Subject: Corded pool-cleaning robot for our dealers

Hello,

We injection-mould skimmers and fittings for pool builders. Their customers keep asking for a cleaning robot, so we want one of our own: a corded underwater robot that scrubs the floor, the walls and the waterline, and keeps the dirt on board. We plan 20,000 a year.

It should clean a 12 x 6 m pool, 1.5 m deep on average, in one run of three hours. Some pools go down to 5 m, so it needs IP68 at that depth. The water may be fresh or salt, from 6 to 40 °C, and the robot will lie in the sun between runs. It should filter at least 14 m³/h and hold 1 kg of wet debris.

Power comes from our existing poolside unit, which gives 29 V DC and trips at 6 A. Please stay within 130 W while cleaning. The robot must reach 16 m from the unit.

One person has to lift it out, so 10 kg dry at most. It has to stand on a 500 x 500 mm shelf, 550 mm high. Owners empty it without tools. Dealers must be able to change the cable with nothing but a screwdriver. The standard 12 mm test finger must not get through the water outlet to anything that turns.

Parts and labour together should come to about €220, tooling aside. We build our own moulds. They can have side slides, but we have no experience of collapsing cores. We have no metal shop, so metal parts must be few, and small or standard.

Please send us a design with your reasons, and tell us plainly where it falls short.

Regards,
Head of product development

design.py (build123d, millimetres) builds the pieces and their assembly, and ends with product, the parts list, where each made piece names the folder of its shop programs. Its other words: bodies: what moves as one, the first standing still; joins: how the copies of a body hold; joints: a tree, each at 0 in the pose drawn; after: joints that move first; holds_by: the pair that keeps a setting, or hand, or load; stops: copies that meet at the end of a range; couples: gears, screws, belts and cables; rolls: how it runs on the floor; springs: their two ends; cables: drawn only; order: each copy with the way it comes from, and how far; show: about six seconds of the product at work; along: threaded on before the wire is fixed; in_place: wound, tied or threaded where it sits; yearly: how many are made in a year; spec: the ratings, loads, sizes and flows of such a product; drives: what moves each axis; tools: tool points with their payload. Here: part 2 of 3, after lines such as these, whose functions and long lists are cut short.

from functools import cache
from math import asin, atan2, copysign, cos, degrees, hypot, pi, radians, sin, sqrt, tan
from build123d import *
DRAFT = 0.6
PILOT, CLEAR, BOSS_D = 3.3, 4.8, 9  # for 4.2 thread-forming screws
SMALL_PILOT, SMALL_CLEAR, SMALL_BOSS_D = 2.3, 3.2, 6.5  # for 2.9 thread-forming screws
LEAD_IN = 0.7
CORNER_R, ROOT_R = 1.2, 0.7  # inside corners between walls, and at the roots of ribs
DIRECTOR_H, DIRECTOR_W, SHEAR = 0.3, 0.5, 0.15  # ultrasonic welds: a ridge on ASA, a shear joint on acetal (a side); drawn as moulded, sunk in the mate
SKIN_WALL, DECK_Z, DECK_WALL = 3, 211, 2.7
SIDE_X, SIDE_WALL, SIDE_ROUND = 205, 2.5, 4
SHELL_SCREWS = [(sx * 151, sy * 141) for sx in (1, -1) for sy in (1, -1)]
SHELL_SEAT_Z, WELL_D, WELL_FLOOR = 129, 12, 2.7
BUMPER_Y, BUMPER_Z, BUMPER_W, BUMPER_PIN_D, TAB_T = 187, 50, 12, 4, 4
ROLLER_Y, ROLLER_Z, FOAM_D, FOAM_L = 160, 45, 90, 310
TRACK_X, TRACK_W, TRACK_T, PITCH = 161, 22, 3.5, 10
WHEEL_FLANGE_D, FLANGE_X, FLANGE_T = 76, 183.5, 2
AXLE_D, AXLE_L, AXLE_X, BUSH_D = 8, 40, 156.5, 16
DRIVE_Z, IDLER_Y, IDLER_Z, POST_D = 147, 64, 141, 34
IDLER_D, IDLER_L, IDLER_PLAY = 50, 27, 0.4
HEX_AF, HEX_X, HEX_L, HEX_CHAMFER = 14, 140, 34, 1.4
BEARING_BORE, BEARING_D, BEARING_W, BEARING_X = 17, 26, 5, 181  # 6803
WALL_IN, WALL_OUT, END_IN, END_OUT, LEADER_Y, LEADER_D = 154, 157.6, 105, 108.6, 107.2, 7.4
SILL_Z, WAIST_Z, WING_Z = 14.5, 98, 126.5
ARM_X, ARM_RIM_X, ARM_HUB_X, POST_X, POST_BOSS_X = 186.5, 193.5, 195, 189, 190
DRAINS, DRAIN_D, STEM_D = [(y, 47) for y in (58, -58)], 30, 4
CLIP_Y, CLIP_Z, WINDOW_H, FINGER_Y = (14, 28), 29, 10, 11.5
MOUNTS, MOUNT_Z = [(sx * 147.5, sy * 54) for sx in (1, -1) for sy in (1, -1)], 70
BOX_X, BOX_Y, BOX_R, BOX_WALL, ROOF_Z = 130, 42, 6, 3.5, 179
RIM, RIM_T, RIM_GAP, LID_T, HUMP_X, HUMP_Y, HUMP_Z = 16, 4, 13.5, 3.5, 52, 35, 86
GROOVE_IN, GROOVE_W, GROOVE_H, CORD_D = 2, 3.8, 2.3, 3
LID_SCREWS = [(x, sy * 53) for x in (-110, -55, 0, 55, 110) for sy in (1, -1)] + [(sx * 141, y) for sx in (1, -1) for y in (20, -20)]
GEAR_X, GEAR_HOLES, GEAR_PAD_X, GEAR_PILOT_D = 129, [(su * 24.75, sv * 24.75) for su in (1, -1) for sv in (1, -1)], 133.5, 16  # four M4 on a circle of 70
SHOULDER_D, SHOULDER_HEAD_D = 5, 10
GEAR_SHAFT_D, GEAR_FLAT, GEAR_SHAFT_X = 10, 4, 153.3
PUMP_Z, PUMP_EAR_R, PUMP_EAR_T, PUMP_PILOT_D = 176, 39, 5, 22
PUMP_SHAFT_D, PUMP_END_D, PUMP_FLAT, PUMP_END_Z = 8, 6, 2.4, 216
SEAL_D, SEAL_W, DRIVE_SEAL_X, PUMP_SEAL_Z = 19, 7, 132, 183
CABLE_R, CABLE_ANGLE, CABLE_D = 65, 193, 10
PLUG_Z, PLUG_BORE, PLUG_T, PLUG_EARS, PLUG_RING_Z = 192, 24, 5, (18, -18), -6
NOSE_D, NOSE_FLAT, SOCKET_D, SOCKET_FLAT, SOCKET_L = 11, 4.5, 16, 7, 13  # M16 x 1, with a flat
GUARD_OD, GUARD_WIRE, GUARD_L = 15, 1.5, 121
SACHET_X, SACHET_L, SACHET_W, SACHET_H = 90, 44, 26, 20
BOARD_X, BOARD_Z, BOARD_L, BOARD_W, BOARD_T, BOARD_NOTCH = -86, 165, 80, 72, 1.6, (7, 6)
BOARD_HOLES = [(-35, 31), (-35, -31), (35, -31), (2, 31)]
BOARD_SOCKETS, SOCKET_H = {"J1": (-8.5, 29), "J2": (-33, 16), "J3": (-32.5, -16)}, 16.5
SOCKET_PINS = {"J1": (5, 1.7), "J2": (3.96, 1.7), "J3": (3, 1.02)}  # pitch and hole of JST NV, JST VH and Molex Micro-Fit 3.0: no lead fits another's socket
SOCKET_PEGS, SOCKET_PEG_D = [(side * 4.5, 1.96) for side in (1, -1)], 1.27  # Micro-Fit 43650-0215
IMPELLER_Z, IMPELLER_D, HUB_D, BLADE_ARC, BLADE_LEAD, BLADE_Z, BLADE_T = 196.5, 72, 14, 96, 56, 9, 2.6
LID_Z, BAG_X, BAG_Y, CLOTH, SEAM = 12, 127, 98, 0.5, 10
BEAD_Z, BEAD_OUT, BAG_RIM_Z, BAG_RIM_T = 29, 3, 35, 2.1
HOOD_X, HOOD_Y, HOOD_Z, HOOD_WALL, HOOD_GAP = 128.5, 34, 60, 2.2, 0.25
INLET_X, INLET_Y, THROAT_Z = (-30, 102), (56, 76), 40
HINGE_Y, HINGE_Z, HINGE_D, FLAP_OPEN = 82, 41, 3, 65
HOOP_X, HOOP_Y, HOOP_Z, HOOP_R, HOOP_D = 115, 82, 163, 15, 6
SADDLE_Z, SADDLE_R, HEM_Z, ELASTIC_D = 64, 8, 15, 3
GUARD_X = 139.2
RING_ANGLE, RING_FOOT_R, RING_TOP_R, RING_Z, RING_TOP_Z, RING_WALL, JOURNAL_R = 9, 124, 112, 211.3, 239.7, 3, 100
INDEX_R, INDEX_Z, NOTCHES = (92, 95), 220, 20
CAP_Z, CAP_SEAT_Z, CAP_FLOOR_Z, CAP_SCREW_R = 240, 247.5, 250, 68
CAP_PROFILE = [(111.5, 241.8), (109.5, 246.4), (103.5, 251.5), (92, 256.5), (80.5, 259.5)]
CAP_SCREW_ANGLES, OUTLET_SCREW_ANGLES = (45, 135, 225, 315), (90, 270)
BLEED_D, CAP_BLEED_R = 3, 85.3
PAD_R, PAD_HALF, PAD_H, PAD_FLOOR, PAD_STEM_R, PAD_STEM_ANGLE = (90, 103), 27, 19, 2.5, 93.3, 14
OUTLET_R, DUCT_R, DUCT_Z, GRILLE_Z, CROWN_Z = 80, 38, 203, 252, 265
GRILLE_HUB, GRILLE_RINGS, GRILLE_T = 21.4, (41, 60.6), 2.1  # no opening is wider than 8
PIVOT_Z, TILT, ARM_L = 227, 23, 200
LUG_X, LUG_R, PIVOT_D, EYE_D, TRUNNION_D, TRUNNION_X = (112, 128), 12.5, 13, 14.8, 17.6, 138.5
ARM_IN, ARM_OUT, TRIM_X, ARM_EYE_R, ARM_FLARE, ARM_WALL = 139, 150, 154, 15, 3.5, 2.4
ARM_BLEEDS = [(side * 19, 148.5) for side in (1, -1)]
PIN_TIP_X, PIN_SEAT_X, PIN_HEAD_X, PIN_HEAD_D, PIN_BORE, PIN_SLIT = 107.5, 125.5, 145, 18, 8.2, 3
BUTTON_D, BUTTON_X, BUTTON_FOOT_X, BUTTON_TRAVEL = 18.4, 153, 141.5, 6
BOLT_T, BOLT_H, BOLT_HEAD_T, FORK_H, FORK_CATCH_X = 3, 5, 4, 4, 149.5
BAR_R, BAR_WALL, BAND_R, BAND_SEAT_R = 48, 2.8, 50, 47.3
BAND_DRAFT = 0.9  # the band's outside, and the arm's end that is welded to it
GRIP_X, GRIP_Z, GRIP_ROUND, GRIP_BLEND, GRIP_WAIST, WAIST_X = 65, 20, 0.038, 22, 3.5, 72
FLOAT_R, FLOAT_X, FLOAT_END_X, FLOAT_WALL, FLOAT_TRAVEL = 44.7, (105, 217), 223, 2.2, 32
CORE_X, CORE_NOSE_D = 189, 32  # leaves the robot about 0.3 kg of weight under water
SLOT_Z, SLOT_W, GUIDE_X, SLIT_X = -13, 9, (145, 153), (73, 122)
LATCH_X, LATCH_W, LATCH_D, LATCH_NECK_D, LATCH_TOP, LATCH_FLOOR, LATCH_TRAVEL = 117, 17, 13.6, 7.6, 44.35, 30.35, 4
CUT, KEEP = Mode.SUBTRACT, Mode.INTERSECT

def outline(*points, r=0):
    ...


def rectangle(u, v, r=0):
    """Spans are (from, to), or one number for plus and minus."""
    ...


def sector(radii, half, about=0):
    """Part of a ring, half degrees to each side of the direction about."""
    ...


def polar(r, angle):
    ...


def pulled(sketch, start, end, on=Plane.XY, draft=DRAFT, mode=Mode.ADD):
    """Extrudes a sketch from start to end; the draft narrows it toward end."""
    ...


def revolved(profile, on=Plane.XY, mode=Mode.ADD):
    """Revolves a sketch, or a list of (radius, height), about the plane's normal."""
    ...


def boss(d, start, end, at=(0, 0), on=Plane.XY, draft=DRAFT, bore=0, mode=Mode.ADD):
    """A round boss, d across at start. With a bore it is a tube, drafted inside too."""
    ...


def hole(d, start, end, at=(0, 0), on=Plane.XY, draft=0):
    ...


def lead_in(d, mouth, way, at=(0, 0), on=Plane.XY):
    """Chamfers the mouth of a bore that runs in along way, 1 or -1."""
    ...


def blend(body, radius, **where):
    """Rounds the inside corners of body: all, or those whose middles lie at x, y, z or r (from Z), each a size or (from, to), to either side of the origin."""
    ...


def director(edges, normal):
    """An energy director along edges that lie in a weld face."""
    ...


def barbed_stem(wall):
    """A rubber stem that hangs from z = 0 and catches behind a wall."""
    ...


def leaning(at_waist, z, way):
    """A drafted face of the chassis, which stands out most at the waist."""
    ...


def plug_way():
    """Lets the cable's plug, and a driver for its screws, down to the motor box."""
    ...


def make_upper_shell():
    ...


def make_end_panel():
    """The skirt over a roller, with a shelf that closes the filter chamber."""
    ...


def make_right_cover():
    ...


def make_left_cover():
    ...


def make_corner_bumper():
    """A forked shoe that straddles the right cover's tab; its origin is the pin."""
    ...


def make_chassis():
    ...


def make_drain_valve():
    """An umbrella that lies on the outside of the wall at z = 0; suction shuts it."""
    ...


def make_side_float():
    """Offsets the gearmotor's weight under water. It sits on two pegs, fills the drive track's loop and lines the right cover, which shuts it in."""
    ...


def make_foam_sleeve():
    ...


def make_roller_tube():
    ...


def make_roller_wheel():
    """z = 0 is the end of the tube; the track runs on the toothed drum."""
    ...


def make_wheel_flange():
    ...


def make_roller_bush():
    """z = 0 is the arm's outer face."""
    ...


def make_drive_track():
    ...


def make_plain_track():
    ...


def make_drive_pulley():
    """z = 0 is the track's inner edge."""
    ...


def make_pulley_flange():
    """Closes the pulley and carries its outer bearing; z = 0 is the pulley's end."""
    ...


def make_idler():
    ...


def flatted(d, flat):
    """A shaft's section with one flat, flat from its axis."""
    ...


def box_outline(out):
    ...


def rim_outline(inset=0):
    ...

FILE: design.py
def make_box_lid():
    under = WAIST_Z - LID_T
    with BuildPart() as lid:
        pulled(rim_outline(), WAIST_Z, under)
        pulled(rectangle(BOX_X + 3, BOX_Y + 3, BOX_R + 3), under, under - 7)
        with BuildPart(mode=CUT):
            pulled(rectangle(BOX_X + 0.6, BOX_Y + 0.6, BOX_R + 0.6), under - 7, under)
            for x in (-106, -81, -27, 27, 81, 106):
                pulled(rectangle((x - 1.2, x + 1.2), BOX_Y + 2), under, under - 7, mode=CUT)
        pulled(rectangle(HUMP_X + LID_T, HUMP_Y + LID_T, 12 + LID_T), under, HUMP_Z - LID_T, draft=3)
        fillet(lid.edges().group_by(Axis.Z)[0], LID_T)
        blend(lid, CORNER_R, z=(under - 6, under - 1))
        blend(lid, ROOT_R, z=under)
        pulled(box_outline(-0.4), WAIST_Z, WAIST_Z + 3, draft=5)
        pulled(box_outline(-2.8), WAIST_Z + 3, WAIST_Z, draft=5, mode=CUT)
        pulled(rectangle(HUMP_X, HUMP_Y, 12), WAIST_Z, HUMP_Z, draft=3, mode=CUT)
        blend(lid, CORNER_R, z=HUMP_Z)
        with Locations((SACHET_X, 0)):  # a fence keeps the sachet under the gearmotor
            pulled(rectangle(SACHET_L / 2 + 2.6, SACHET_W / 2 + 2.6, 4), WAIST_Z, WAIST_Z + 8)
            pulled(rectangle(SACHET_L / 2 + 0.5, SACHET_W / 2 + 0.5, 2), WAIST_Z + 8, WAIST_Z, mode=CUT)
        blend(lid, 0.4, z=WAIST_Z)
        with Locations(*LID_SCREWS):
            hole(CLEAR, under, WAIST_Z)
    return lid.part


def make_box_gasket():
    with BuildPart() as gasket:
        path = box_outline(GROOVE_IN + GROOVE_W / 2).wire()
        with BuildSketch(Plane(path @ 0, z_dir=path % 0)):
            Circle(CORD_D / 2)
        sweep(path=path)
    return gasket.part


def make_lattice_guard():
    """Keeps the bag off the motor box."""
    under, half = MOUNT_Z - 3, BOX_Y + RIM + 3
    with BuildPart() as guard:
        pulled(rectangle(GUARD_X, half + 0.2, 6), under, MOUNT_Z + 14)
        pulled(rectangle(GUARD_X - 2.4, half - 2.2, 4), MOUNT_Z + 14, MOUNT_Z, mode=CUT)
        for x, y in MOUNTS:
            pulled(rectangle((copysign(GUARD_X - 7.2, x), x + copysign(5.5, x)), (y - 5.5, y + 5.5), 3), under, MOUNT_Z, draft=0)
        with BuildSketch(Plane.XY.offset(under)):
            with GridLocations(15, 14, 18, 8):
                Rectangle(12, 11)
            with Locations(*MOUNTS):
                Circle(CLEAR / 2)
        extrude(amount=3, mode=CUT)
    return guard.part


def blade_sections(inner, outer, under, over, arc=BLADE_ARC, count=7):
    """Upright rectangles along a blade's helix, from under to over its middle."""
    turns = [arc * (k / (count - 1) - 0.5) for k in range(count)]
    return [Rot(0, 0, a) * Plane.XZ.location * rectangle((inner, outer), (z - under, z + over)) for a in turns for z in [BLADE_Z + BLADE_LEAD * (BLADE_ARC / 2 - a) / 360]]


HUB_H, HUB_SEAT = 29, PUMP_END_Z - IMPELLER_Z


def make_impeller():
    """Three left-hand blades: turning anticlockwise, seen from above, it throws the water up."""
    with BuildPart() as impeller:
        revolved([(0, 0), (HUB_D / 2 - 0.3, 0), (HUB_D / 2, HUB_H / 2), (HUB_D / 2 - 0.3, HUB_H), (0, HUB_H)])
        blade = loft(blade_sections(HUB_D / 2 - 1.5, IMPELLER_D / 2, BLADE_T / 2, BLADE_T / 2), mode=Mode.PRIVATE)
        with PolarLocations(0, 3):
            add(blade)
        pulled(flatted(PUMP_END_D + 0.42, PUMP_FLAT + 0.21), 0, HUB_SEAT, draft=0.55, mode=CUT)
        hole(3.4, HUB_SEAT, HUB_H)
        hole(7, HUB_H, HUB_SEAT + 3, draft=DRAFT)
    return impeller.part


def board_outline(inset=0):
    """One corner is notched to clear the cable plug."""
    x, y, nx, ny = (size - inset for size in (BOARD_L / 2, BOARD_W / 2, *BOARD_NOTCH))
    return outline((-x, -y), (x, -y), (x, ny), (nx, ny), (nx, y), (-x, y), r=2)


def make_control_board():
    with BuildPart() as board:
        with BuildSketch():
            add(board_outline())
            with Locations(*BOARD_HOLES):
                Circle(SMALL_CLEAR / 2, mode=CUT)
            for name, (pitch, d) in SOCKET_PINS.items():
                with Locations(BOARD_SOCKETS[name]), GridLocations(pitch, 0, 2, 1):
                    Circle(d / 2, mode=CUT)
            with Locations(BOARD_SOCKETS["J3"]), Locations(*SOCKET_PEGS):
                Circle(SOCKET_PEG_D / 2, mode=CUT)
        extrude(amount=BOARD_T)
    return board.part


def jst_socket(pitch):
    """A two-way header, with the lead's keyed housing in it."""
    with BuildPart() as socket:
        pulled(rectangle(pitch, (-4.8, 2)), 0, 3.2, draft=0)
        pulled(rectangle(pitch, (-4.2, 2)), 3.2, SOCKET_H, draft=0)
        pulled(rectangle(pitch - 1.2, (2, 3.7)), 0, 14, draft=0)
        with GridLocations(pitch, 0, 2, 1):
            pulled(rectangle(0.57, 0.57), 0, -3.7, draft=0)
    return socket.part


def make_supply_socket():
    """JST NV."""
    return jst_socket(SOCKET_PINS["J1"][0])


def make_board_socket():
    """JST VH, for the pump."""
    return jst_socket(SOCKET_PINS["J2"][0])


def make_drive_socket():
    """Molex Micro-Fit 3.0 two-way header, with the lead's latched housing in it."""
    with BuildPart() as socket:
        pulled(rectangle(4.8, (-1.9, 2.5)), 0, 9.9, draft=0)
        pulled(rectangle(3.4, (-1.9, 2.5)), 9.9, SOCKET_H, draft=0)
        pulled(rectangle(1.7, (-4.5, -1.9)), 6, SOCKET_H, draft=0)
        with GridLocations(SOCKET_PINS["J3"][0], 0, 2, 1):
            pulled(rectangle(0.32, 0.32), 0, -3.2, draft=0)
        with Locations(*SOCKET_PEGS):
            boss(SOCKET_PEG_D - 0.1, 0, -3.2, draft=0)
    return socket.part


CARRIER_D = 30


def make_gearmotor():
    """z = 0 is the face of the square flange."""
    with BuildPart() as motor:
        pulled(rectangle(30, 30, 6), -8, 0, draft=0)
        revolved([(0, 2.8), (GEAR_PILOT_D / 2 - 0.85, 2.8), (GEAR_PILOT_D / 2 - 0.05, 2), (GEAR_PILOT_D / 2 - 0.05, -1), (26, -1), (26, -28), (28.5, -30), (28.5, -64), (28, -64), (28, -65), (28.5, -65), (28.5, -80), (24, -81), (23, -87), (0, -87)])
        hole(GEAR_SHAFT_D + 0.06, -22.1, 3)
        hole(CARRIER_D + 1, -22.1, -13.9)
        with Locations(*GEAR_HOLES):
            hole(4, -8, 0)
    return motor.part


def make_gearmotor_shaft():
    with BuildPart() as shaft:
        boss(GEAR_SHAFT_D, -22, HEX_X - GEAR_X, draft=0)
        boss(CARRIER_D, -22, -14, draft=0)  # the last stage's planet carrier
        pulled(flatted(GEAR_SHAFT_D, GEAR_FLAT), HEX_X - GEAR_X, GEAR_SHAFT_X - GEAR_X, draft=0)
        chamfer(shaft.edges().group_by(Axis.Z)[-1], 0.5)
    return shaft.part


BRUSH_ANGLE, BRUSH_R, BRUSH_Z, ARMATURE_D = 20, 47, -77, 44


def make_pump_motor():
    """z = 0 is the face of the flange; the brush holders stand out of the end cap."""
    with BuildPart() as motor:
        revolved([(0, 2.5), (PUMP_PILOT_D / 2 - 0.1, 2.5), (PUMP_PILOT_D / 2 - 0.1, 0), (35, 0), (35, -PUMP_EAR_T), (31, -PUMP_EAR_T), (31, -70), (32, -70), (32, -80), (30, -82), (13, -82), (12, -87), (0, -87)])
        with PolarLocations(PUMP_EAR_R, 4, 45):
            pulled(rectangle((-9, 5), 5, 4.5), -PUMP_EAR_T, 0, draft=0)
            hole(4.6, -PUMP_EAR_T, 0)
        with PolarLocations(0, 2, BRUSH_ANGLE):
            pulled(rectangle((16, BRUSH_R), 6), BRUSH_Z - 7, BRUSH_Z + 5, draft=0)
        hole(PUMP_SHAFT_D + 0.06, -84.1, 2.5)
        hole(ARMATURE_D + 1, -74, -9)
    return motor.part


def make_pump_rotor():
    step, end = IMPELLER_Z - PUMP_Z - 0.5, PUMP_END_Z - PUMP_Z
    with BuildPart() as rotor:
        boss(PUMP_SHAFT_D, -84, step - 1, draft=0)
        boss(ARMATURE_D, -60, -12, draft=0)
        boss(20, -72, -60, draft=0)
        boss(PUMP_SHAFT_D, step - 1, step, draft=45)
        pulled(flatted(PUMP_END_D, PUMP_FLAT), step, end, draft=0)
        hole(3, end - 10, end)
    return rotor.part


def lip_seal(shaft):
    r = shaft / 2
    with BuildPart() as seal:
        revolved([(r, 0), (SEAL_D / 2, 0), (SEAL_D / 2, SEAL_W), (SEAL_D / 2 - 1.5, SEAL_W), (SEAL_D / 2 - 1.5, 2), (r + 1.8, 2), (r + 1.8, 6), (r + 0.6, 6), (r, 5), (r, 4.5), (r + 0.6, 2.5), (r, 0.8)])
    return seal.part


def make_cable_plug():
    """Moulded on the floating cable; z = 0 bears on the box."""
    r, nose = PLUG_BORE / 2 - 0.15, GUARD_OD / 2 - GUARD_WIRE + 0.05  # the spring's end turns screw onto a moulded thread, drawn plain
    with BuildPart() as plug:
        revolved([(0, -10.5), (r - 1, -10.5), (r, -9.5), (r, PLUG_RING_Z - 1.7), (10, PLUG_RING_Z - 1.7), (10, PLUG_RING_Z + 1.7), (r, PLUG_RING_Z + 1.7), (r, 0), (r + 1.5, 0), (r + 1.5, PLUG_T), (nose, PLUG_T), (nose, 20), (CABLE_D / 2, 23), (0, 23)])
        with BuildSketch():
            SlotCenterPoint((0, 0), (0, PLUG_EARS[0]), 11)
        extrude(amount=PLUG_T)
        pulled(flatted(NOSE_D, NOSE_FLAT), -10.5, -22, draft=0)  # the flat keys the poles
        for y in PLUG_EARS:
            hole(CLEAR, 0, PLUG_T, (0, y))
    return plug.part


def make_cable_socket():
    """z = 0 bears on the floor of the plug's bore."""
    with BuildPart() as socket:
        boss(SOCKET_D + 5, 0, 2, draft=0)
        pulled(flatted(SOCKET_D, SOCKET_FLAT), 0, -SOCKET_L, draft=0)
        pulled(flatted(NOSE_D + 0.3, NOSE_FLAT + 0.2), 2, -9.2, draft=0, mode=CUT)
        lead_in(NOSE_D + 0.3, 2, -1)
    return socket.part


def make_socket_nut():
    flats, height = 24, 8
    with BuildPart() as nut:
        with BuildSketch():
            RegularPolygon(flats / 2, 6, major_radius=False)
            Circle(SOCKET_D / 2, mode=CUT)
        extrude(amount=height)
        revolved([(0, 0), (flats / 2, 0), (flats / 2 + 2, 1.6), (flats / 2 + 2, height - 1.6), (flats / 2, height), (0, height)], mode=KEEP)
    return nut.part


def make_desiccant_sachet():
    with BuildPart() as sachet:
        pulled(rectangle(SACHET_L / 2, SACHET_W / 2, 3), 0, SACHET_H, draft=0)
        chamfer(sachet.edges().group_by(Axis.Z)[-1], 2.5)
    return sachet.part


def coil(outer, wire, length):
    with BuildPart() as spring:
        boss(outer, 0, length, draft=0, bore=outer - 2 * wire)
    return spring.part


RING_SPRING = (7.6, 0.6, BUTTON_FOOT_X - PIN_SEAT_X)
LATCH_SPRING = (9, 0.7, LATCH_TOP + 0.5 - LATCH_FLOOR)


def make_cable_spring():
    return coil(GUARD_OD, GUARD_WIRE, GUARD_L)


def make_ring_spring():
    return coil(*RING_SPRING)


def make_float_spring():
    return coil(*LATCH_SPRING)


# Bottom lid and filter bag

CLIP_T, BARB_X, BARB_Z, STIRRUP_X, STIRRUP_Z, EAR_T = 2.2, 157, CLIP_Z + 0.4, 137.5, 24, 3
RIM_X, RIM_Y, ELASTIC_Z = BAG_X - BEAD_OUT, BAG_Y - BEAD_OUT, BEAD_Z - ELASTIC_D / 2
EARS_X = (INLET_X[0] - 3 - EAR_T, INLET_X[1] + 3)
HOOP_FEET = [(sx * HOOP_X, sy * HOOP_Y) for sx in (1, -1) for sy in (1, -1)]
TAIL_L, TAIL_STOP = 9, 6  # the flap's tail, and how far along it the stop meets it
STOP_Y = HINGE_Y + TAIL_STOP * cos(radians(FLAP_OPEN)) - sin(radians(FLAP_OPEN))
STOP_Z = HINGE_Z - TAIL_STOP * sin(radians(FLAP_OPEN)) - cos(radians(FLAP_OPEN))


def by_wall(z, inset=0):
    """A point beside the chassis's side wall, seen along Y."""
    return leaning(WALL_IN, z, 1) - HOOD_GAP - inset, z


def finger_well(inset, mode):
    pulled(rectangle((HOOD_X + HOOD_WALL - inset, WALL_OUT + 5), HOOD_Y - HOOD_WALL + inset), LID_Z, HOOD_Z - HOOD_WALL + inset, mode=mode)


def finger_way(mode):
    """Between the clip's legs, and inside its stirrup; a lip is left to lift the lid by."""
    for half, floor, back in ((CLIP_Y[0], STIRRUP_Z - 0.3, HOOD_X + HOOD_WALL - 1), (FINGER_Y, SILL_Z - 0.3, STIRRUP_X + 2.5), (FINGER_Y, LID_Z - 1, STIRRUP_X + 5)):
        pulled(rectangle(half, (floor, HOOD_Z - 1)), WALL_OUT, back, Plane.YZ, mode=mode)


def make_bottom_lid():
    """At each end a finger draws a stirrup inward, which frees two barbs, and lifts the lid by it."""
    with BuildPart() as clip:  # two legs that hang from the hood's roof
        root = HOOD_Z - 1.5
        pulled(outline(by_wall(LID_Z), by_wall(root), by_wall(root, CLIP_T), by_wall(LID_Z, CLIP_T)), -HOOD_Y, HOOD_Y, Plane.XZ, 0)
        pulled(outline((WALL_IN - 1, BARB_Z), (BARB_X, BARB_Z), (BARB_X - 0.05, CLIP_Z + 1.7), (WALL_IN - 1, CLIP_Z + WINDOW_H + 1)), -HOOD_Y, HOOD_Y, Plane.XZ, 0)
        pulled(rectangle((HOOD_X, WALL_OUT + 5), CLIP_Y[1]), root, LID_Z, mode=KEEP)
        pulled(rectangle((STIRRUP_X, WALL_IN), CLIP_Y[0] - 0.3), STIRRUP_Z, LID_Z)
        finger_way(CUT)
    with BuildPart() as hood:  # walls the clip off from the suction; its two horns lead the lid in
        horn = HOOD_Z + 8
        pulled(rectangle((HOOD_X, WALL_OUT + 5), HOOD_Y), LID_Z, horn)
        pulled(outline((HOOD_X, LID_Z), by_wall(LID_Z), by_wall(HOOD_Z), by_wall(horn, 4.5), by_wall(horn, 8), by_wall(HOOD_Z, 13), (HOOD_X, HOOD_Z)), -HOOD_Y, HOOD_Y, Plane.XZ, 0, KEEP)
        pulled(rectangle((HOOD_X, WALL_OUT), HOOD_Y - 2.6), horn, HOOD_Z, mode=CUT)
    with BuildPart() as bead:  # the bag's elastic lies under it
        pulled(rectangle(BAG_X, BAG_Y, 7), BEAD_Z, BEAD_Z + 1, draft=0)
        pulled(rectangle(BAG_X, BAG_Y, 7), BEAD_Z + 1, BAG_RIM_Z, draft=34)
        pulled(rectangle(WALL_OUT, HOOD_Y + 2), BAG_RIM_Z, BEAD_Z, mode=CUT)
    with BuildPart() as wedge:  # sets the lid between the end walls
        pulled(rectangle(1, (BAG_Y - 2, END_IN + 0.6)), SILL_Z, SILL_Z + 10)
        pulled(outline((END_IN + 1, SILL_Z + 2), (END_IN + 1, SILL_Z + 10), (END_IN - 4, SILL_Z + 10)), -2, 2, Plane.YZ, 0, CUT)
    with BuildPart() as lid:
        pulled(rectangle(WALL_OUT, END_OUT - 0.5, 3), LID_Z, SILL_Z)
        loft([Pos(0, 0, SILL_Z) * rectangle(WALL_IN + 0.5, END_IN + 0.6), Pos(0, 0, SILL_Z + 0.3) * rectangle(RIM_X - 2, RIM_Y - 2)], ruled=True)  # draft for the slides
        pulled(rectangle(RIM_X, RIM_Y, 4), SILL_Z, BAG_RIM_Z)
        blend(lid, CORNER_R)
        add(bead.part)
        blend(lid, CORNER_R, z=BEAD_Z)
        pulled(rectangle(RIM_X - BAG_RIM_T, RIM_Y - BAG_RIM_T, 2), BAG_RIM_Z, SILL_Z, mode=CUT)
        for x in (-100, -50, 0, 50, 100):
            pulled(rectangle((x - 0.9, x + 0.9), RIM_Y - 1), SILL_Z, SILL_Z + 6)
        for y in (-22, 22):
            pulled(rectangle(RIM_X - 1, (y - 0.9, y + 0.9)), SILL_Z, SILL_Z + 6)
        with PolarLocations(0, 2):
            pulled(rectangle((INLET_X[0] - 2.4, INLET_X[1] + 2.4), (INLET_Y[0] - 2.4, INLET_Y[1] + 2.4), 4), SILL_Z, THROAT_Z)
        with Locations(*HOOP_FEET):
            boss(BOSS_D + 0.5, SILL_Z, BAG_RIM_Z - 3)
        blend(lid, ROOT_R, z=SILL_Z)
        with PolarLocations(0, 2):
            add(hood.part)
            blend(lid, CORNER_R, x=(HOOD_X - 1, WALL_IN - 5), z=(SILL_Z, SILL_Z + 1))
            finger_well(0, CUT)
            blend(lid, CORNER_R, x=(HOOD_X + 1, WALL_IN - 5), z=(SILL_Z + 1, HOOD_Z - 1))
            add(clip.part)
            blend(lid, CORNER_R, x=(WALL_IN - 4, WALL_IN - 1.5), y=CLIP_Y, z=HOOD_Z - HOOD_WALL)
            pulled(rectangle(LEADER_D / 2, (LEADER_Y - LEADER_D / 2, END_OUT)), SILL_Z + 1, SILL_Z - 0.6, draft=0, mode=CUT)  # clears the chassis's sprue mark
            with GridLocations(2 * BAG_X + 26, 0, 2, 1):
                add(wedge.part)
            for x in EARS_X:
                pulled(rectangle((x - 0.2, x + EAR_T + 0.2), (HINGE_Y - 5, HINGE_Y + 5)), SILL_Z, HINGE_Z + 4.5)
                hole(HINGE_D + 0.4, x - 1, x + EAR_T + 1, (HINGE_Y, HINGE_Z), Plane.YZ)
            middle = sum(INLET_X) / 2
            pulled(rectangle((middle - 0.9, middle + 0.9), (INLET_Y[1] + 1, STOP_Y)), STOP_Z, SILL_Z, draft=-DRAFT)
            pulled(rectangle(INLET_X, INLET_Y, 2), LID_Z, THROAT_Z, mode=CUT)
        with Locations(*HOOP_FEET):
            hole(HOOP_D - 0.06, SILL_Z + 0.5, BAG_RIM_Z)
            hole(HOOP_D + 1, BAG_RIM_Z - 3, BAG_RIM_Z - 4.5, draft=25)
    return lid.part


FLAP_L, KNUCKLE_L, HINGE_PIN_L = INLET_X[1] - INLET_X[0] + 5, 12, 16


def make_inlet_flap():
    """Its origin is the middle of the hinge line."""
    with BuildPart() as flap:
        pulled(rectangle(FLAP_L / 2, (INLET_Y[0] - 2.5 - HINGE_Y, 0)), -1, 1, draft=0)
        pulled(rectangle(12, (0, TAIL_L)), -1, 1, draft=0)
        for side in (1, -1):
            boss(6.6, side * (FLAP_L / 2 - KNUCKLE_L), side * FLAP_L / 2, on=Plane.YZ, draft=0)
            hole(HINGE_D - 0.04, side * (FLAP_L / 2 - 10), side * FLAP_L / 2, on=Plane.YZ)
    return flap.part


def make_bag_hoop():
    foot = SILL_Z + 0.5
    with BuildPart() as hoop:
        with BuildLine(Plane.XZ) as path:
            FilletPolyline((-HOOP_X, foot), (-HOOP_X, HOOP_Z), (HOOP_X, HOOP_Z), (HOOP_X, foot), radius=HOOP_R)
        with BuildSketch(Plane.XY.offset(foot)):
            with Locations((-HOOP_X, 0)):
                Circle(HOOP_D / 2)
        sweep(path=path.line)
    return hoop.part


LOBE_R = BAG_Y - HOOP_Y
LOBE_Z = HOOP_Z + HOOP_D / 2 - LOBE_R


def bag_section(out):
    """Two lobes, one each side of the motor box, and a saddle under it."""
    inner = HOOP_Y - LOBE_R - out
    with BuildSketch() as shape:
        with BuildLine():
            Polyline((0, HEM_Z), (BAG_Y + out, HEM_Z), (BAG_Y + out, LOBE_Z))
            ThreePointArc((BAG_Y + out, LOBE_Z), (HOOP_Y, LOBE_Z + LOBE_R + out), (inner, LOBE_Z))
            FilletPolyline((inner, LOBE_Z), (inner, SADDLE_Z + out), (0, SADDLE_Z + out), radius=SADDLE_R - out)
            mirror(about=Plane.YZ)
        make_face()
    return shape.sketch


def make_filter_bag():
    """The strip that runs over both hoops; the two bag ends are sewn to it."""
    # The cloth below the elastic is turned up round it and stitched; it is drawn hanging
    with BuildPart() as bag:
        with BuildSketch(Plane.YZ):
            add(bag_section(CLOTH))
            add(bag_section(0), mode=CUT)
        extrude(amount=BAG_X, both=True)
    return bag.part


def make_bag_end():
    """Its seam allowance is turned over the strip's edge, and sewn through both."""
    with BuildPart() as end:
        pulled(bag_section(2 * CLOTH), -SEAM, CLOTH, draft=0)
        pulled(bag_section(CLOTH), -SEAM, 0, draft=0, mode=CUT)
    return end.part


def make_hem_elastic():
    """Draws the bag's hem in under the lid's bead."""
    out = ELASTIC_D / 2
    with BuildPart() as elastic:
        path = rectangle(RIM_X + out, RIM_Y + out, 4 + out).wire()
        with BuildSketch(Plane(path @ 0, z_dir=path % 0)):
            Circle(ELASTIC_D / 2)
        sweep(path=path)
    return elastic.part


# Handle ring, cap and outlet

def lug_section(r):
    """An arch over the pivot, open below."""
    with BuildSketch() as shape:
        with BuildLine():
            ThreePointArc((r, PIVOT_Z), (0, PIVOT_Z + r), (-r, PIVOT_Z))
            Polyline((-r, PIVOT_Z), (-r - 0.4, RING_Z), (r + 0.4, RING_Z), (r, PIVOT_Z))
        make_face()
    return shape.sketch


def ring_room(mode):
    """All that lies inside the middle of the ring's wall."""
    revolved([(0, RING_Z), (RING_FOOT_R - 1.5, RING_Z), (RING_TOP_R - 1, RING_TOP_Z - 1.5), (0, RING_TOP_Z - 1.5)], mode=mode)


def barb_room(mode):
    """Behind a lug, where the pivot pin's barbs catch."""
    pulled(rectangle((JOURNAL_R - 5, LUG_X[0] + 0.2), LUG_R + 1), RING_Z, PIVOT_Z + 8, mode=mode)


def make_handle_ring():
    lean, under = (RING_FOOT_R - RING_TOP_R) / (RING_TOP_Z - RING_Z), RING_TOP_Z - RING_WALL
    with BuildPart() as pocket:
        pulled(lug_section(LUG_R - 2.5), LUG_X[0], LUG_X[1], Plane.YZ, 0)
        pulled(rectangle((LUG_X[0] + 2.8, LUG_X[1] - 2.8), 20), RING_Z, RING_TOP_Z, mode=KEEP)
        fillet(pocket.edges().filter_by_position(Axis.Z, RING_Z + 1, RING_TOP_Z).filter_by(lambda edge: edge.length > LUG_R), CORNER_R)
    with BuildPart() as backing:  # the lug's part inside the cone
        pulled(rectangle((LUG_X[0] - 1, RING_FOOT_R), LUG_R + 0.7), under, RING_Z)
        ring_room(KEEP)
    with BuildPart() as guide:  # a box round the pivot pin's tip, with a slot for the lock bolt
        front, slot, wall = JOURNAL_R + 0.5, BOLT_HEAD_T / 2 + 0.2, 2.6
        half = [(front, slot), (PIN_TIP_X - 1, slot), (PIN_TIP_X - 1, slot + wall), (front + wall, slot + wall), (front + wall, LUG_R - 1), (RING_FOOT_R, LUG_R - 1), (RING_FOOT_R, LUG_R - 1 + wall), (front, LUG_R - 1 + wall)]
        pulled(outline(*half), under, INDEX_Z + 1)
        ring_room(KEEP)
        mirror(about=Plane.XZ)
    with BuildPart() as ring:
        revolved([(RING_FOOT_R, RING_Z), (RING_TOP_R, RING_TOP_Z), (JOURNAL_R, RING_TOP_Z), (JOURNAL_R, under), (RING_TOP_R - RING_WALL * (1 - lean), under), (RING_FOOT_R - RING_WALL, RING_Z)])
        blend(ring, RING_WALL / 2)
        with PolarLocations(0, 2):
            pulled(lug_section(LUG_R), LUG_X[0] - 1, LUG_X[1], Plane.YZ, 0)
            add(backing.part)
            blend(ring, ROOT_R, y=(LUG_R + 0.45, LUG_R + 1), z=(INDEX_Z, under - 5))
            barb_room(CUT)
            add(pocket.part, mode=CUT)
            add(guide.part)
            with Locations(Pos(0, 0, PIVOT_Z)):
                boss(TRUNNION_D, LUG_X[1], TRUNNION_X, on=Plane.YZ)
                hole(PIVOT_D + 0.15, LUG_X[0] - 1, LUG_X[1], on=Plane.YZ)
                hole(PIVOT_D + 0.15, LUG_X[1], TRUNNION_X, on=Plane.YZ, draft=-DRAFT)
        blend(ring, CORNER_R, x=LUG_X[1])
        blend(ring, ROOT_R, y=(LUG_R + 1.2, 15), z=(INDEX_Z + 2, RING_TOP_Z))
        blend(ring, ROOT_R, y=(LUG_R - 1.5, LUG_R), x=(JOURNAL_R + 4, LUG_X[0] - 3), z=under)
    return ring.part


def cap_section(inset):
    """The cap's dome, or the room inset under it."""
    points = [(r - inset * out, z - inset * up) for (r, z), (out, up) in zip(CAP_PROFILE, ((1, 0), (0.85, 0.55), (0.55, 0.85), (0.3, 0.95), (0, 1)))]
    with BuildSketch() as shape:
        with BuildLine():
            Spline(*points)
            Polyline(points[-1], (0, points[-1][1]), (0, CAP_Z), (points[0][0] + 0.03, CAP_Z), points[0])
        make_face()
    return shape.sketch


def cable_keyhole(floor):
    """The spring fills its eye, and the bare cable passes its slit."""
    with Locations(Rot(0, 0, CABLE_ANGLE)):
        hole(GUARD_OD + 0.7, CROWN_Z + 1, floor, (CABLE_R, 0), draft=DRAFT)
        pulled(rectangle((CABLE_R, OUTLET_R + 10), CABLE_D / 2 + 0.4), CROWN_Z + 1, floor, mode=CUT)


PAD_STEMS = [polar(PAD_STEM_R, side * PAD_STEM_ANGLE) for side in (1, -1)]


def make_collar_cap():
    """Fixed to the shell: its rim keeps the ring on, and its skirt is the ring's journal."""
    with BuildPart() as room:
        revolved(cap_section(2.7))
        boss(2 * OUTLET_R + 6, CAP_SEAT_Z, CROWN_Z, draft=-1, mode=CUT)
    with BuildPart() as pockets:
        with PolarLocations(0, 4, 45):
            pulled(sector((PAD_R[0] - 2.4, PAD_R[1] + 2.4), PAD_HALF + 1.5), CAP_SEAT_Z - PAD_FLOOR, CROWN_Z, draft=-DRAFT)
        revolved(cap_section(1.3), mode=KEEP)
    with BuildPart() as cap:
        revolved(cap_section(0))
        add(room.part, mode=CUT)
        boss(2 * JOURNAL_R - 0.8, CAP_SEAT_Z + 5, RING_TOP_Z - 5.5, draft=1, bore=2 * JOURNAL_R - 5.8)
        hole(2 * OUTLET_R + 0.8, CAP_FLOOR_Z, CROWN_Z, draft=-1)
        blend(cap, ROOT_R, z=CAP_FLOOR_Z)
        blend(cap, CORNER_R)
        add(pockets.part)
        blend(cap, CORNER_R, z=CAP_SEAT_Z - PAD_FLOOR, r=(JOURNAL_R - 4, JOURNAL_R + 1))
        blend(cap, CORNER_R, r=(PAD_R[0] - 3, PAD_R[0] - 2))
        hole(2 * CAP_SCREW_R - 20, CAP_SEAT_Z, CAP_FLOOR_Z)
        pulled(plug_way(), CAP_SEAT_Z, CAP_FLOOR_Z, draft=0, mode=CUT)
        with PolarLocations(0, 4, 45):
            pulled(sector(PAD_R, PAD_HALF), CAP_SEAT_Z, CROWN_Z, draft=-DRAFT, mode=CUT)
        blend(cap, ROOT_R, z=CAP_SEAT_Z, r=(PAD_R[0] - 1, PAD_R[1] + 1))
        with PolarLocations(0, 4, 45):
            for at in PAD_STEMS:
                hole(STEM_D, CAP_SEAT_Z - PAD_FLOOR, CAP_SEAT_Z, at)
            hole(BLEED_D, CAP_SEAT_Z, CROWN_Z, (CAP_BLEED_R, 0))  # behind each pad: lets the air out of the dome
        with PolarLocations(0, 4):  # the air under the ring and the rim gets there through the skirt
            pulled(rectangle((JOURNAL_R - 6, JOURNAL_R + 3), BLEED_D / 2), RING_TOP_Z - 5.5, CAP_SEAT_Z + 0.5, mode=CUT)
        with Locations(*(polar(CAP_SCREW_R, a) for a in CAP_SCREW_ANGLES + OUTLET_SCREW_ANGLES)):
            hole(CLEAR, CAP_SEAT_Z, CAP_FLOOR_Z)
    return cap.part


def make_rest_pad():
    """The robot stands on four of these when it is turned over, with its handle folded flat and its cable bent aside."""
    inner, outer = PAD_R
    with BuildPart() as pad:
        revolved(outline((inner - 0.1, 0), (outer + 0.1, 0), (outer + 0.1, 4.5), (outer - 4.5, PAD_H), (inner - 0.1, PAD_H), r=1))
        pulled(sector((inner - 2, outer + 2), PAD_HALF + 0.05), 0, PAD_H, draft=0, mode=KEEP)
        for half, about in ((PAD_STEM_ANGLE - 2, 0), (4.5, PAD_STEM_ANGLE + 6.5), (4.5, -PAD_STEM_ANGLE - 6.5)):
            pulled(sector((inner + 3, outer - 4.5), half, about), 0, PAD_H - 4, draft=5, mode=CUT)
        with Locations(*PAD_STEMS):
            barbed_stem(PAD_FLOOR)
    return pad.part


def under_outlet(mode):
    """All that lies inside the middle of the impeller cover's wall."""
    revolved([(0, CAP_FLOOR_Z), (OUTLET_R - 1.2, CAP_FLOOR_Z), (OUTLET_R - 1.2, 258.6), (62, 261.6), (DUCT_R + 3.2, CROWN_Z - 1.4), (DUCT_R + 1.5, GRILLE_Z), (0, GRILLE_Z)], mode=mode)


def vanes(end, flare, root, rings=()):
    """Eight vanes from the grille's foot to end, in a band that lines the duct; the grille has rings round a hub too."""
    with BuildPart() as stretch:
        boss(2 * DUCT_R + 6, GRILLE_Z, end, draft=flare, bore=2 * DUCT_R - 0.4)
        for d in rings:
            boss(d, GRILLE_Z, end, bore=0 if d == GRILLE_HUB else d - 2 * GRILLE_T)
        with PolarLocations(0, 8, 22.5):
            pulled(rectangle((9, DUCT_R + 1.5), 1.1), GRILLE_Z, end)
        blend(stretch, root)
    return stretch.part


def outlet_dome():
    """The duct, the dome round its mouth and the rim."""
    rim = CAP_PROFILE[-1][1]
    with BuildPart() as dome:
        with BuildSketch(Plane.XZ):
            with BuildLine():
                ThreePointArc((OUTLET_R - 0.2, rim), (62, 262.9), (DUCT_R + 4, CROWN_Z))
                Polyline((DUCT_R + 4, CROWN_Z), (DUCT_R + 1.5, CROWN_Z - 2), (DUCT_R, GRILLE_Z), (DUCT_R + 0.6, DUCT_Z), (DUCT_R + 2.6, DUCT_Z), (DUCT_R + 3.2, GRILLE_Z), (DUCT_R + 4.5, CROWN_Z - 2.6))
                ThreePointArc((DUCT_R + 4.5, CROWN_Z - 2.6), (62, 260.4), (OUTLET_R - 2.7, rim - 2))
                Polyline((OUTLET_R - 2.7, rim - 2), (OUTLET_R - 2.2, CAP_FLOOR_Z), (OUTLET_R, CAP_FLOOR_Z), (OUTLET_R - 0.2, rim))
            make_face()
        revolve(axis=Axis.Z)
        blend(dome, CORNER_R)
    return dome.part

def make_impeller_cover():
    """The duct round the impeller, with its vanes and finger grille."""
    top = CROWN_Z - 3
    with BuildPart() as wells:
        with Locations(*(polar(CAP_SCREW_R, a) for a in OUTLET_SCREW_ANGLES)):
            boss(14, top, CAP_FLOOR_Z)
        under_outlet(KEEP)
    with BuildPart() as cover:
        add([outlet_dome(), wells.part])
        blend(cover, ROOT_R)
        add([vanes(top, 7, ROOT_R, (GRILLE_HUB, *GRILLE_RINGS)), vanes(GRILLE_Z - 22, DRAFT, CORNER_R)])
        hole(GRILLE_HUB - 2 * GRILLE_T, GRILLE_Z, top - GRILLE_T, draft=DRAFT)
        blend(cover, CORNER_R, z=top - GRILLE_T)
        with Locations(*(polar(CAP_SCREW_R, a) for a in OUTLET_SCREW_ANGLES)):
            hole(9.6, CROWN_Z, CAP_FLOOR_Z + 2.5, draft=DRAFT)
            hole(CLEAR, CAP_FLOOR_Z, CROWN_Z)
        blend(cover, 0.5, z=CAP_FLOOR_Z + 2.5)
        with PolarLocations(52, 2, 45):  # air bleeds
            hole(BLEED_D, GRILLE_Z, CROWN_Z)
        cable_keyhole(CAP_FLOOR_Z)
    return cover.part


# Handle: the origin lies between the pivots, and Z runs up the arms

def arm_outline(inset, band):
    """Round at the pivot, widening to the band."""
    y, z = polar(ARM_EYE_R - inset, -ARM_FLARE)
    top = y + (ARM_L - 35 - z) * tan(radians(ARM_FLARE))
    with BuildSketch() as shape:
        with BuildLine():
            ThreePointArc((-y, z), (0, inset - ARM_EYE_R), (y, z))
            Polyline((y, z), (top, ARM_L - 35), (-top, ARM_L - 35), (-y, z))
        make_face()
        with Locations((0, ARM_L)):
            Circle(band, mode=CUT)
    return shape.sketch


def make_handle_arm():
    """A channel that the trim closes; its end sits on the band over its whole depth."""
    floor = ARM_IN + ARM_WALL
    with BuildPart() as arm:
        pulled(arm_outline(0, BAND_SEAT_R), ARM_OUT, ARM_IN, Plane.YZ, 2)
        hole(2 * BAND_R, ARM_OUT, ARM_IN, (0, ARM_L), Plane.YZ, BAND_DRAFT)
        fillet([e for e in arm.edges().group_by(Axis.X)[0] if e.center().Z < ARM_L / 2], 2)
        pulled(arm_outline(ARM_WALL, BAND_R + 0.3 + ARM_WALL), ARM_OUT, floor, Plane.YZ, 2, CUT)
        blend(arm, CORNER_R, x=floor)
        for z in (35, 70, 105):
            half = ARM_EYE_R + z * tan(radians(ARM_FLARE)) - 1.5
            pulled(rectangle(half, (z - 0.8, z + 0.8)), floor, ARM_OUT - 3, Plane.YZ)
        boss(EYE_D + 5, floor, PIN_HEAD_X - 0.3, on=Plane.YZ)
        blend(arm, ROOT_R, z=(0, 110))
        director((Plane.YZ.offset(ARM_OUT).location * arm_outline(ARM_WALL / 2, BAND_R + 0.3 + ARM_WALL / 2)).edges(), (1, 0, 0))
        hole(EYE_D + 0.4, PIN_HEAD_X, ARM_IN, on=Plane.YZ, draft=DRAFT)
        for at in ARM_BLEEDS:  # close under the bar: the channel floods from the eye
            hole(BLEED_D, ARM_IN, floor, at, Plane.YZ)
    return arm.part


def make_arm_trim():
    """The arm's outer face, and the band that goes round the bar."""
    with BuildPart() as trim:
        pulled(arm_outline(0, BAND_R - 1.5), ARM_OUT, TRIM_X, Plane.YZ, 20)
        pulled(arm_outline(ARM_WALL + 0.3, BAND_R + 0.6 + ARM_WALL), ARM_OUT, ARM_OUT - 2, Plane.YZ, 3)  # tongue
        pulled(arm_outline(ARM_WALL + 2, BAND_R + 2.4 + ARM_WALL), ARM_OUT - 2, TRIM_X - 2.5, Plane.YZ, 3, CUT)
        with Locations(Pos(0, 0, ARM_L)):
            revolved([(BAND_SEAT_R, ARM_IN), (BAND_R - 0.8, ARM_IN), (BAND_R - (ARM_OUT - ARM_IN - 1.5) * tan(radians(BAND_DRAFT)), ARM_IN + 1.5), (BAND_R, ARM_OUT), (BAND_R - 0.8, TRIM_X), (BAND_SEAT_R - 0.2, TRIM_X)], Plane.YZ)
        hole(BUTTON_D + 1.2, ARM_OUT - 2, TRIM_X, on=Plane.YZ)
    return trim.part


def make_pivot_pin():
    """Hollow: the lock bolt runs through it. Its two prongs snap behind the ring's lug."""
    r, catch = PIVOT_D / 2, LUG_X[0] - 0.2
    with BuildPart() as pin:
        revolved([(0, PIN_TIP_X), (r - 0.5, PIN_TIP_X), (r + 0.7, catch - 0.8), (r + 0.7, catch), (r, catch), (r, TRUNNION_X), (EYE_D / 2, TRUNNION_X), (EYE_D / 2, PIN_HEAD_X), (PIN_HEAD_D / 2, PIN_HEAD_X), (PIN_HEAD_D / 2, PIN_HEAD_X + 2), (0, PIN_HEAD_X + 2)], Plane.YZ)
        for side in (1, -1):
            pulled(rectangle((side * 4.8, side * 9), 9), PIN_TIP_X, catch, Plane.YZ, 0, CUT)
        hole(PIN_BORE + 0.3, PIN_HEAD_X + 2, PIN_SEAT_X, on=Plane.YZ, draft=DRAFT)
        hole(PIN_BORE + 0.3, PIN_TIP_X, PIN_SEAT_X - 2.5, on=Plane.YZ, draft=DRAFT)
        pulled(rectangle(9, PIN_SLIT / 2), PIN_TIP_X, PIN_SEAT_X - 2.5, Plane.YZ, mode=CUT)
        pulled(rectangle(BOLT_T / 2 + 0.2, BOLT_H / 2 + 0.2), PIN_SEAT_X - 3, PIN_SEAT_X, Plane.YZ, 0, CUT)
    return pin.part


def make_ring_button():
    """The bolt's fork snaps into a window across its stem."""
    with BuildPart() as button:
        with BuildSketch(Plane.XZ):
            with BuildLine():
                Polyline((0, BUTTON_X + 3.6), (0, BUTTON_FOOT_X), (3.75, BUTTON_FOOT_X), (3.9, BUTTON_X), (BUTTON_D / 2, BUTTON_X), (BUTTON_D / 2 - 0.2, BUTTON_X + 2))
                TangentArc((0, BUTTON_X + 3.6), (BUTTON_D / 2 - 0.2, BUTTON_X + 2), tangent=(1, 0))
            make_face()
        revolve(axis=Axis.Z)
        pulled(rectangle(BUTTON_D, BOLT_T / 2 + 0.05), FORK_CATCH_X - 0.1, BUTTON_X, draft=0, mode=CUT)
        pulled(rectangle(FORK_H / 2 + 0.05, BOLT_T / 2 + 0.05), FORK_CATCH_X - 0.1, BUTTON_FOOT_X, draft=-DRAFT, mode=CUT)
    return button.part


def make_lock_bolt():
    """Its tooth stands in a notch of the shell's index rim until the button pushes it through."""
    back, half, foot = INDEX_R[0] - 1.2, BOLT_H / 2, DECK_Z + 1.5 - PIVOT_Z
    front, neck, fork = INDEX_R[1] + 1, INDEX_Z + 0.8 - PIVOT_Z, FORK_H / 2
    prong = [(PIN_TIP_X, half), (BUTTON_FOOT_X, half), (BUTTON_FOOT_X, fork), (FORK_CATCH_X, fork), (FORK_CATCH_X, half), (FORK_CATCH_X + 0.6, half), (BUTTON_X, fork - 0.3), (BUTTON_X, 0.7), (BUTTON_FOOT_X - 2, 0.7)]
    with BuildPart() as bolt:
        pulled(outline((back, 4), (back, foot), (front, foot), (front, neck), (PIN_TIP_X, neck), (PIN_TIP_X, 4)), -BOLT_HEAD_T / 2, BOLT_HEAD_T / 2, draft=0)
        pulled(outline(*prong, *((x, -y) for x, y in prong[::-1])), -BOLT_T / 2, BOLT_T / 2, draft=0)
    return bolt.part


@cache
def bar_body(inset=0):
    """A cylinder with a slight waist, scooped out under the grip."""
    with BuildPart() as scoop:
        for y in (-BAR_R - 2, 0, BAR_R + 2):
            with BuildSketch(Plane.XZ.offset(y)):
                add(rectangle(GRIP_X + inset + y * y / 540, (-90, GRIP_Z + inset + (GRIP_ROUND + 0.0016 * inset) * y * y), GRIP_BLEND + inset))
        loft()
    r, end = BAR_R - inset, TRIM_X + inset
    with BuildPart() as bar:
        with BuildSketch():
            with BuildLine():
                Spline((-WAIST_X, r), (0, r - GRIP_WAIST), (WAIST_X, r), tangents=((1, 0), (1, 0)))
                Polyline((WAIST_X, r), (end, r), (end, 0), (-end, 0), (-end, r), (-WAIST_X, r))
            make_face()
        revolve(axis=Axis.X)
        add(scoop.part, mode=CUT)
    return bar.part


def latch_slot():
    """Two seats for the float button's collar, and the way for its neck between them."""
    with BuildSketch() as slot:
        add(rectangle((LATCH_X - FLOAT_TRAVEL, LATCH_X), LATCH_NECK_D / 2 + 0.4))
        with Locations((LATCH_X, 0), (LATCH_X - FLOAT_TRAVEL, 0)):
            Circle(LATCH_D / 2 + 0.3)
    return slot.sketch


DOWEL_X, DOWEL_Z, DOWEL_L, DISH_R, DISH_H = 30, 36, 25, 200, 0.8
GRIP_VENT_X, GRIP_VENT_W, GRIP_EDGE_R = (38, 48), 3, 2


def make_bar_half():
    """The front half; the same piece, turned round, is the back."""
    with BuildPart() as dish:  # the shallow oval round each float button
        revolved(rectangle((DISH_R, DISH_R + 21), (LATCH_X - FLOAT_TRAVEL - 19, LATCH_X + 19), 10), Plane.YZ.shift_origin((0, 0, BAR_R - DISH_H - DISH_R)))
    with BuildPart() as dowels:  # a peg and a socket set the halves to each other
        for x, d in ((DOWEL_X, 3.4), (-DOWEL_X, 6.2)):
            boss(d, 0, DOWEL_L, (x, DOWEL_Z), Plane.XZ, -DRAFT)
        add(bar_body(BAR_WALL / 2), mode=KEEP)
    with BuildPart() as guide:  # runs in the float's slot
        pulled(rectangle(GUIDE_X, (SLOT_Z - SLOT_W / 2 + 0.5, SLOT_Z + SLOT_W / 2 - 0.5)), BAR_R, 36, Plane.XZ, 0)
        boss(2 * BAND_SEAT_R - 1.5, 0, TRIM_X, on=Plane.YZ, draft=0, bore=2 * (FLOAT_R - FLOAT_WALL) + 0.4, mode=KEEP)
    with BuildLine(Plane.XZ) as seam:  # each half brings the energy director for one end
        middle = BAR_WALL / 2
        r, grip_x, grip_z = BAR_R - middle, GRIP_X + middle, GRIP_Z + middle
        Spline((0, r - GRIP_WAIST), (WAIST_X, r), tangents=((1, 0), (1, 0)))
        Line((WAIST_X, r), (TRIM_X - 1, r))
        FilletPolyline((0, grip_z), (grip_x, grip_z), (grip_x, 0.5 - r), radius=GRIP_BLEND + middle)
        Line((grip_x, -r), (TRIM_X - 1, -r))
    with BuildPart() as bar:
        add(bar_body())
        waist = bar.faces().filter_by(GeomType.REVOLUTION)[0]
        fillet(waist.edges().filter_by(GeomType.BSPLINE).filter_by(lambda e: e.length > 10), GRIP_EDGE_R)
        add(bar_body(BAR_WALL), mode=CUT)
        blend(bar, CORNER_R, x=(0, WAIST_X + 3))
        pulled(rectangle(200, (0, 100)), -100, 100, draft=0, mode=CUT)
        director(seam.line.edges(), (0, 1, 0))
        with PolarLocations(0, 2):
            revolved([(BAND_SEAT_R, ARM_IN), (BAR_R + 2, ARM_IN), (BAR_R + 2, TRIM_X), (BAND_SEAT_R - 0.2, TRIM_X)], Plane.YZ, CUT)
            add(dish.part, mode=CUT)
            pulled(latch_slot(), BAR_R - 8, BAR_R + 1, draft=0, mode=CUT)
            pulled(rectangle(GRIP_VENT_X, GRIP_VENT_W / 2, 1), BAR_R - 7, BAR_R + 1, draft=0, mode=CUT)  # air vent
        add([dowels.part, guide.part, guide.part.mirror(Plane.YZ)])
        for side in (1, -1):
            pulled(rectangle(tuple(side * x for x in SLIT_X), (SLOT_Z - 1.7, SLOT_Z + 1.7), 1), BAR_R, 40, Plane.XZ, 1, CUT)
        boss(3, 0, -4, (DOWEL_X, DOWEL_Z), Plane.XZ, 2)
        hole(3.2, 0, 17, (-DOWEL_X, DOWEL_Z), Plane.XZ, DRAFT)
    return bar.part


LATCH_BOX, VENT_X, VENT_HALF, CAP_RIM_Z = LATCH_W / 2 + 2.6, (17, 14.5), 5, 0.6


def float_bore():
    boss(2 * (FLOAT_R - FLOAT_WALL), FLOAT_X[1], FLOAT_X[0] + 2.5, on=Plane.YZ)


def make_float_housing():
    inner, outer = FLOAT_X
    with BuildPart() as room:
        float_bore()
        pulled(rectangle(LATCH_BOX, (LATCH_FLOOR - 2.4, FLOAT_R + 5)), inner, LATCH_X + LATCH_BOX, Plane.YZ, mode=CUT)
    with BuildPart() as housing:
        boss(2 * FLOAT_R, inner, outer, on=Plane.YZ, draft=0)
        chamfer(housing.edges().group_by(Axis.X)[0], 1)
        add(room.part, mode=CUT)
        blend(housing, CORNER_R)
        with Locations((LATCH_X, 0)):
            pulled(rectangle(LATCH_W / 2 + 0.5, LATCH_W / 2 + 0.5, 2), FLOAT_R + 1, LATCH_FLOOR, mode=CUT)
        blend(housing, CORNER_R, z=LATCH_FLOOR, y=(-1, LATCH_W))
        for side in (1, -1):
            pulled(rectangle((GUIDE_X[0] - 0.05, GUIDE_X[1] + FLOAT_TRAVEL + 0.05), (SLOT_Z - SLOT_W / 2, SLOT_Z + SLOT_W / 2)), side * FLOAT_R, side * 34, Plane.XZ, mode=CUT)
        pulled(rectangle((outer - VENT_X[0], outer - VENT_X[1]), VENT_HALF), FLOAT_R - 5, FLOAT_R + 1, draft=0, mode=CUT)  # air vent
        for at in ((0, -30), (25, 10), (-25, 10)):  # drains
            hole(6, inner, inner + 2.5, at, Plane.YZ)
    return housing.part


def make_float_cap():
    """z = 0 bears on the float housing's rim."""
    top, bore, seam = FLOAT_END_X - FLOAT_X[1], FLOAT_R - FLOAT_WALL, FLOAT_R - FLOAT_WALL / 2
    with BuildPart() as cap:
        revolved([(0, top - 0.8), (23, top - 0.8), (25, top), (FLOAT_R, top), (FLOAT_R + 1.2, top - 1.2), (FLOAT_R + 1.3, CAP_RIM_Z), (FLOAT_R + 0.4, 0),
                  (seam + DIRECTOR_W / 2, 0), (seam, -DIRECTOR_H), (seam - DIRECTOR_W / 2, 0), (bore - 0.15, 0), (bore - 0.4, -3), (bore - 1.8, -3), (bore - 1.9, top - 2.6), (25, top - 2.6), (23, top - 3.2), (0, top - 3.2)])
    return cap.part


def make_float_core():
    """Its nose stands against the cap; the room round the nose floods through the housing's vent."""
    inner, outer = FLOAT_X[0] + 2.6, FLOAT_END_X - 3.4
    with BuildPart() as core:
        boss(2 * (FLOAT_R - FLOAT_WALL) - 0.8, CORE_X, inner, on=Plane.YZ, draft=1)
        chamfer(core.edges().filter_by(GeomType.CIRCLE), 2)
        boss(CORE_NOSE_D, CORE_X, outer, on=Plane.YZ, draft=3)
        blend(core, 3)
        pulled(rectangle(LATCH_BOX + 0.8, (LATCH_FLOOR - 3.2, FLOAT_R + 5)), inner, LATCH_X + LATCH_BOX + 0.5, Plane.YZ, 1, CUT)
    return core.part


def make_float_button():
    """Its collar stands in a seat of the bar; pressed down, only its neck is in the slot."""
    foot = LATCH_FLOOR + LATCH_TRAVEL
    with BuildPart() as button:
        pulled(rectangle(LATCH_W / 2, LATCH_W / 2, 3), foot, LATCH_TOP)
        chamfer(button.edges().group_by(Axis.Z)[0], LEAD_IN)
        revolved([(0, LATCH_TOP), (LATCH_D / 2, LATCH_TOP), (LATCH_D / 2 - 0.1, BAR_R - 0.9), (LATCH_NECK_D / 2, BAR_R - 0.9), (LATCH_NECK_D / 2 - 0.1, BAR_R + 2), (LATCH_NECK_D / 2 - 0.9, BAR_R + 2.8), (0, BAR_R + 2.8)])
        pulled(rectangle(LATCH_W / 2 - 1.8, LATCH_W / 2 - 1.8, 1.5), foot, LATCH_TOP - 2, mode=CUT)
        hole(LATCH_SPRING[0] + 0.6, foot, LATCH_TOP + 0.5)
        hole(4, LATCH_TOP, BAR_R + 1)
    return button.part


# Standard parts; a screw's origin bears on the work and its shank points to -z

def pan_screw(d, length, head_d, head_h, tip_d, tip_l):
    with BuildPart() as screw:
        revolved([(0, -length), (tip_d / 2, -length), (d / 2, tip_l - length), (d / 2, 0), (head_d / 2, 0), (head_d / 2, 0.5 * head_h), (0.42 * head_d, 0.8 * head_h), (0.3 * head_d, head_h), (0, head_h)])
        with PolarLocations(0, 2, 0, 180):
            pulled(rectangle(0.26 * head_d, 0.06 * head_d), 0.45 * head_h, head_h, draft=0, mode=CUT)
    return screw.part


def make_sealing_screw():
    """Its shoulder seats on the gearmotor's flange, so the plastic wall carries no preload."""
    with BuildPart() as screw:
        add(pan_screw(4, 12, SHOULDER_HEAD_D, 3.1, 3.1, 0.5))
        boss(SHOULDER_D, 0, GEAR_X - GEAR_PAD_X, draft=0)
    return screw.part


def dowel(d, length):
    """A plain pin, or a grooved one without its three grooves"""
    with BuildPart() as pin:
        boss(d, 0, length, draft=0)
        chamfer(pin.edges().filter_by(GeomType.CIRCLE), d / 10)
    return pin.part


def bearing_ring(outer, bore):
    with BuildPart() as ring:
        boss(outer, 0, BEARING_W, draft=0, bore=bore)
    return ring.part


def make_plug_ring():
    with BuildPart() as ring:
        Torus(11.25, 1.25)
    return ring.part


# Where things stand
ROBOT, OWN, TURNED = Rot(0, 0, -90), Location(), Rot(0, 0, 180)
SIDES = (OWN, TURNED)
UNDER = Rot(180, 0, 0)
RING = Rot(0, 0, RING_ANGLE)
PIVOT = Pos(0, 0, PIVOT_Z) * RING
HANDLE = PIVOT * Rot(TILT, 0, 0)
BAR = HANDLE * Pos(0, 0, ARM_L)
BOARD = Pos(BOARD_X, 0, BOARD_Z) * UNDER


def along_x(x, y=0, z=0):
    """Lays a piece's z along X, outward from the middle, with its x up."""
    return Plane((x, y, z), (0, 0, 1), (copysign(1, x), 0, 0)).location


def roller_ends(x):
    return [along_x(side * x, y, ROLLER_Z) for y in (-ROLLER_Y, ROLLER_Y) for side in (1, -1)]


CORNERS = [Pos(SIDE_X - TAB_T / 2, 0, BUMPER_Z) * end * Pos(0, BUMPER_Y) for end in SIDES]  # only the right cover wears bumpers
FLAPS = [side * Pos(sum(INLET_X) / 2, HINGE_Y, HINGE_Z) for side in SIDES]

if __name__ == "__main__":
    end_panel, bumper, valve, pad = make_end_panel(), make_corner_bumper(), make_drain_valve(), make_rest_pad()
    sleeve, tube, wheel, wheel_flange, bush, idler = make_foam_sleeve(), make_roller_tube(), make_roller_wheel(), make_wheel_flange(), make_roller_bush(), make_idler()
    flap, hoop, bag_end = make_inlet_flap(), make_bag_hoop(), make_bag_end()
    arm, trim, pivot_pin, ring_button, bolt, ring_spring = make_handle_arm(), make_arm_trim(), make_pivot_pin(), make_ring_button(), make_lock_bolt(), make_ring_spring()
    bar_half, housing, float_cap, core, float_button, float_spring = make_bar_half(), make_float_housing(), make_float_cap(), make_float_core(), make_float_button(), make_float_spring()
    screw, small_screw, sealing_screw = pan_screw(4.2, 16, 8, 3.5, 0.8, 3.4), pan_screw(2.9, 13, 5.5, 2.4, 0.6, 2.3), make_sealing_screw()
    axle, hinge_pin, bumper_pin = dowel(AXLE_D, AXLE_L), dowel(HINGE_D, HINGE_PIN_L), dowel(BUMPER_PIN_D, BUMPER_W)
    assembly = Compound(children=[
        OWN * make_chassis(),  # Chassis-1
        OWN * make_upper_shell(),  # Upper shell-1
        *[side * end_panel for side in SIDES],  # End panel
        *[Pos(x, y, SHELL_SEAT_Z + WELL_FLOOR) * screw for x, y in SHELL_SCREWS],  # Shell screw
        OWN * make_right_cover(),  # Right cover-1
        TURNED * make_left_cover(),  # Left cover-1
        *[side * along_x(POST_BOSS_X + SIDE_WALL, y, IDLER_Z) * screw for side in SIDES for y in (IDLER_Y, -IDLER_Y)],  # Side screw
        *[place * bumper for place in CORNERS],  # Corner bumper
        *[place * along_x(-BUMPER_W / 2) * Pos(0, 0, -BUMPER_W) * bumper_pin for place in CORNERS],  # Bumper pin
        *[side * along_x(WALL_OUT, y, z) * valve for side in SIDES for y, z in DRAINS],  # Drain valve
        OWN * make_side_float(),  # Side float-1
        *[along_x(0, y, ROLLER_Z) * sleeve for y in (-ROLLER_Y, ROLLER_Y)],  # Foam sleeve
        *[along_x(0, y, ROLLER_Z) * tube for y in (-ROLLER_Y, ROLLER_Y)],  # Roller tube
        *[place * wheel for place in roller_ends(FOAM_L / 2)],  # Roller wheel
        *[place * wheel_flange for place in roller_ends(FLANGE_X)],  # Wheel flange
        *[place * axle for place in roller_ends(AXLE_X)],  # Roller pin
        *[place * bush for place in roller_ends(ARM_HUB_X)],  # Roller bush
        Plane.YZ.offset(TRACK_X).location * make_drive_track(),  # Drive track-1
        Plane.YZ.offset(-TRACK_X - TRACK_W).location * make_plain_track(),  # Plain track-1
        *[along_x(WALL_OUT + IDLER_PLAY, y, IDLER_Z) * idler for y in (-IDLER_Y, IDLER_Y)],  # Idler
        along_x(TRACK_X, 0, DRIVE_Z) * make_drive_pulley(),  # Drive pulley-1
        along_x(FLANGE_X, 0, DRIVE_Z) * make_pulley_flange(),  # Pulley flange-1
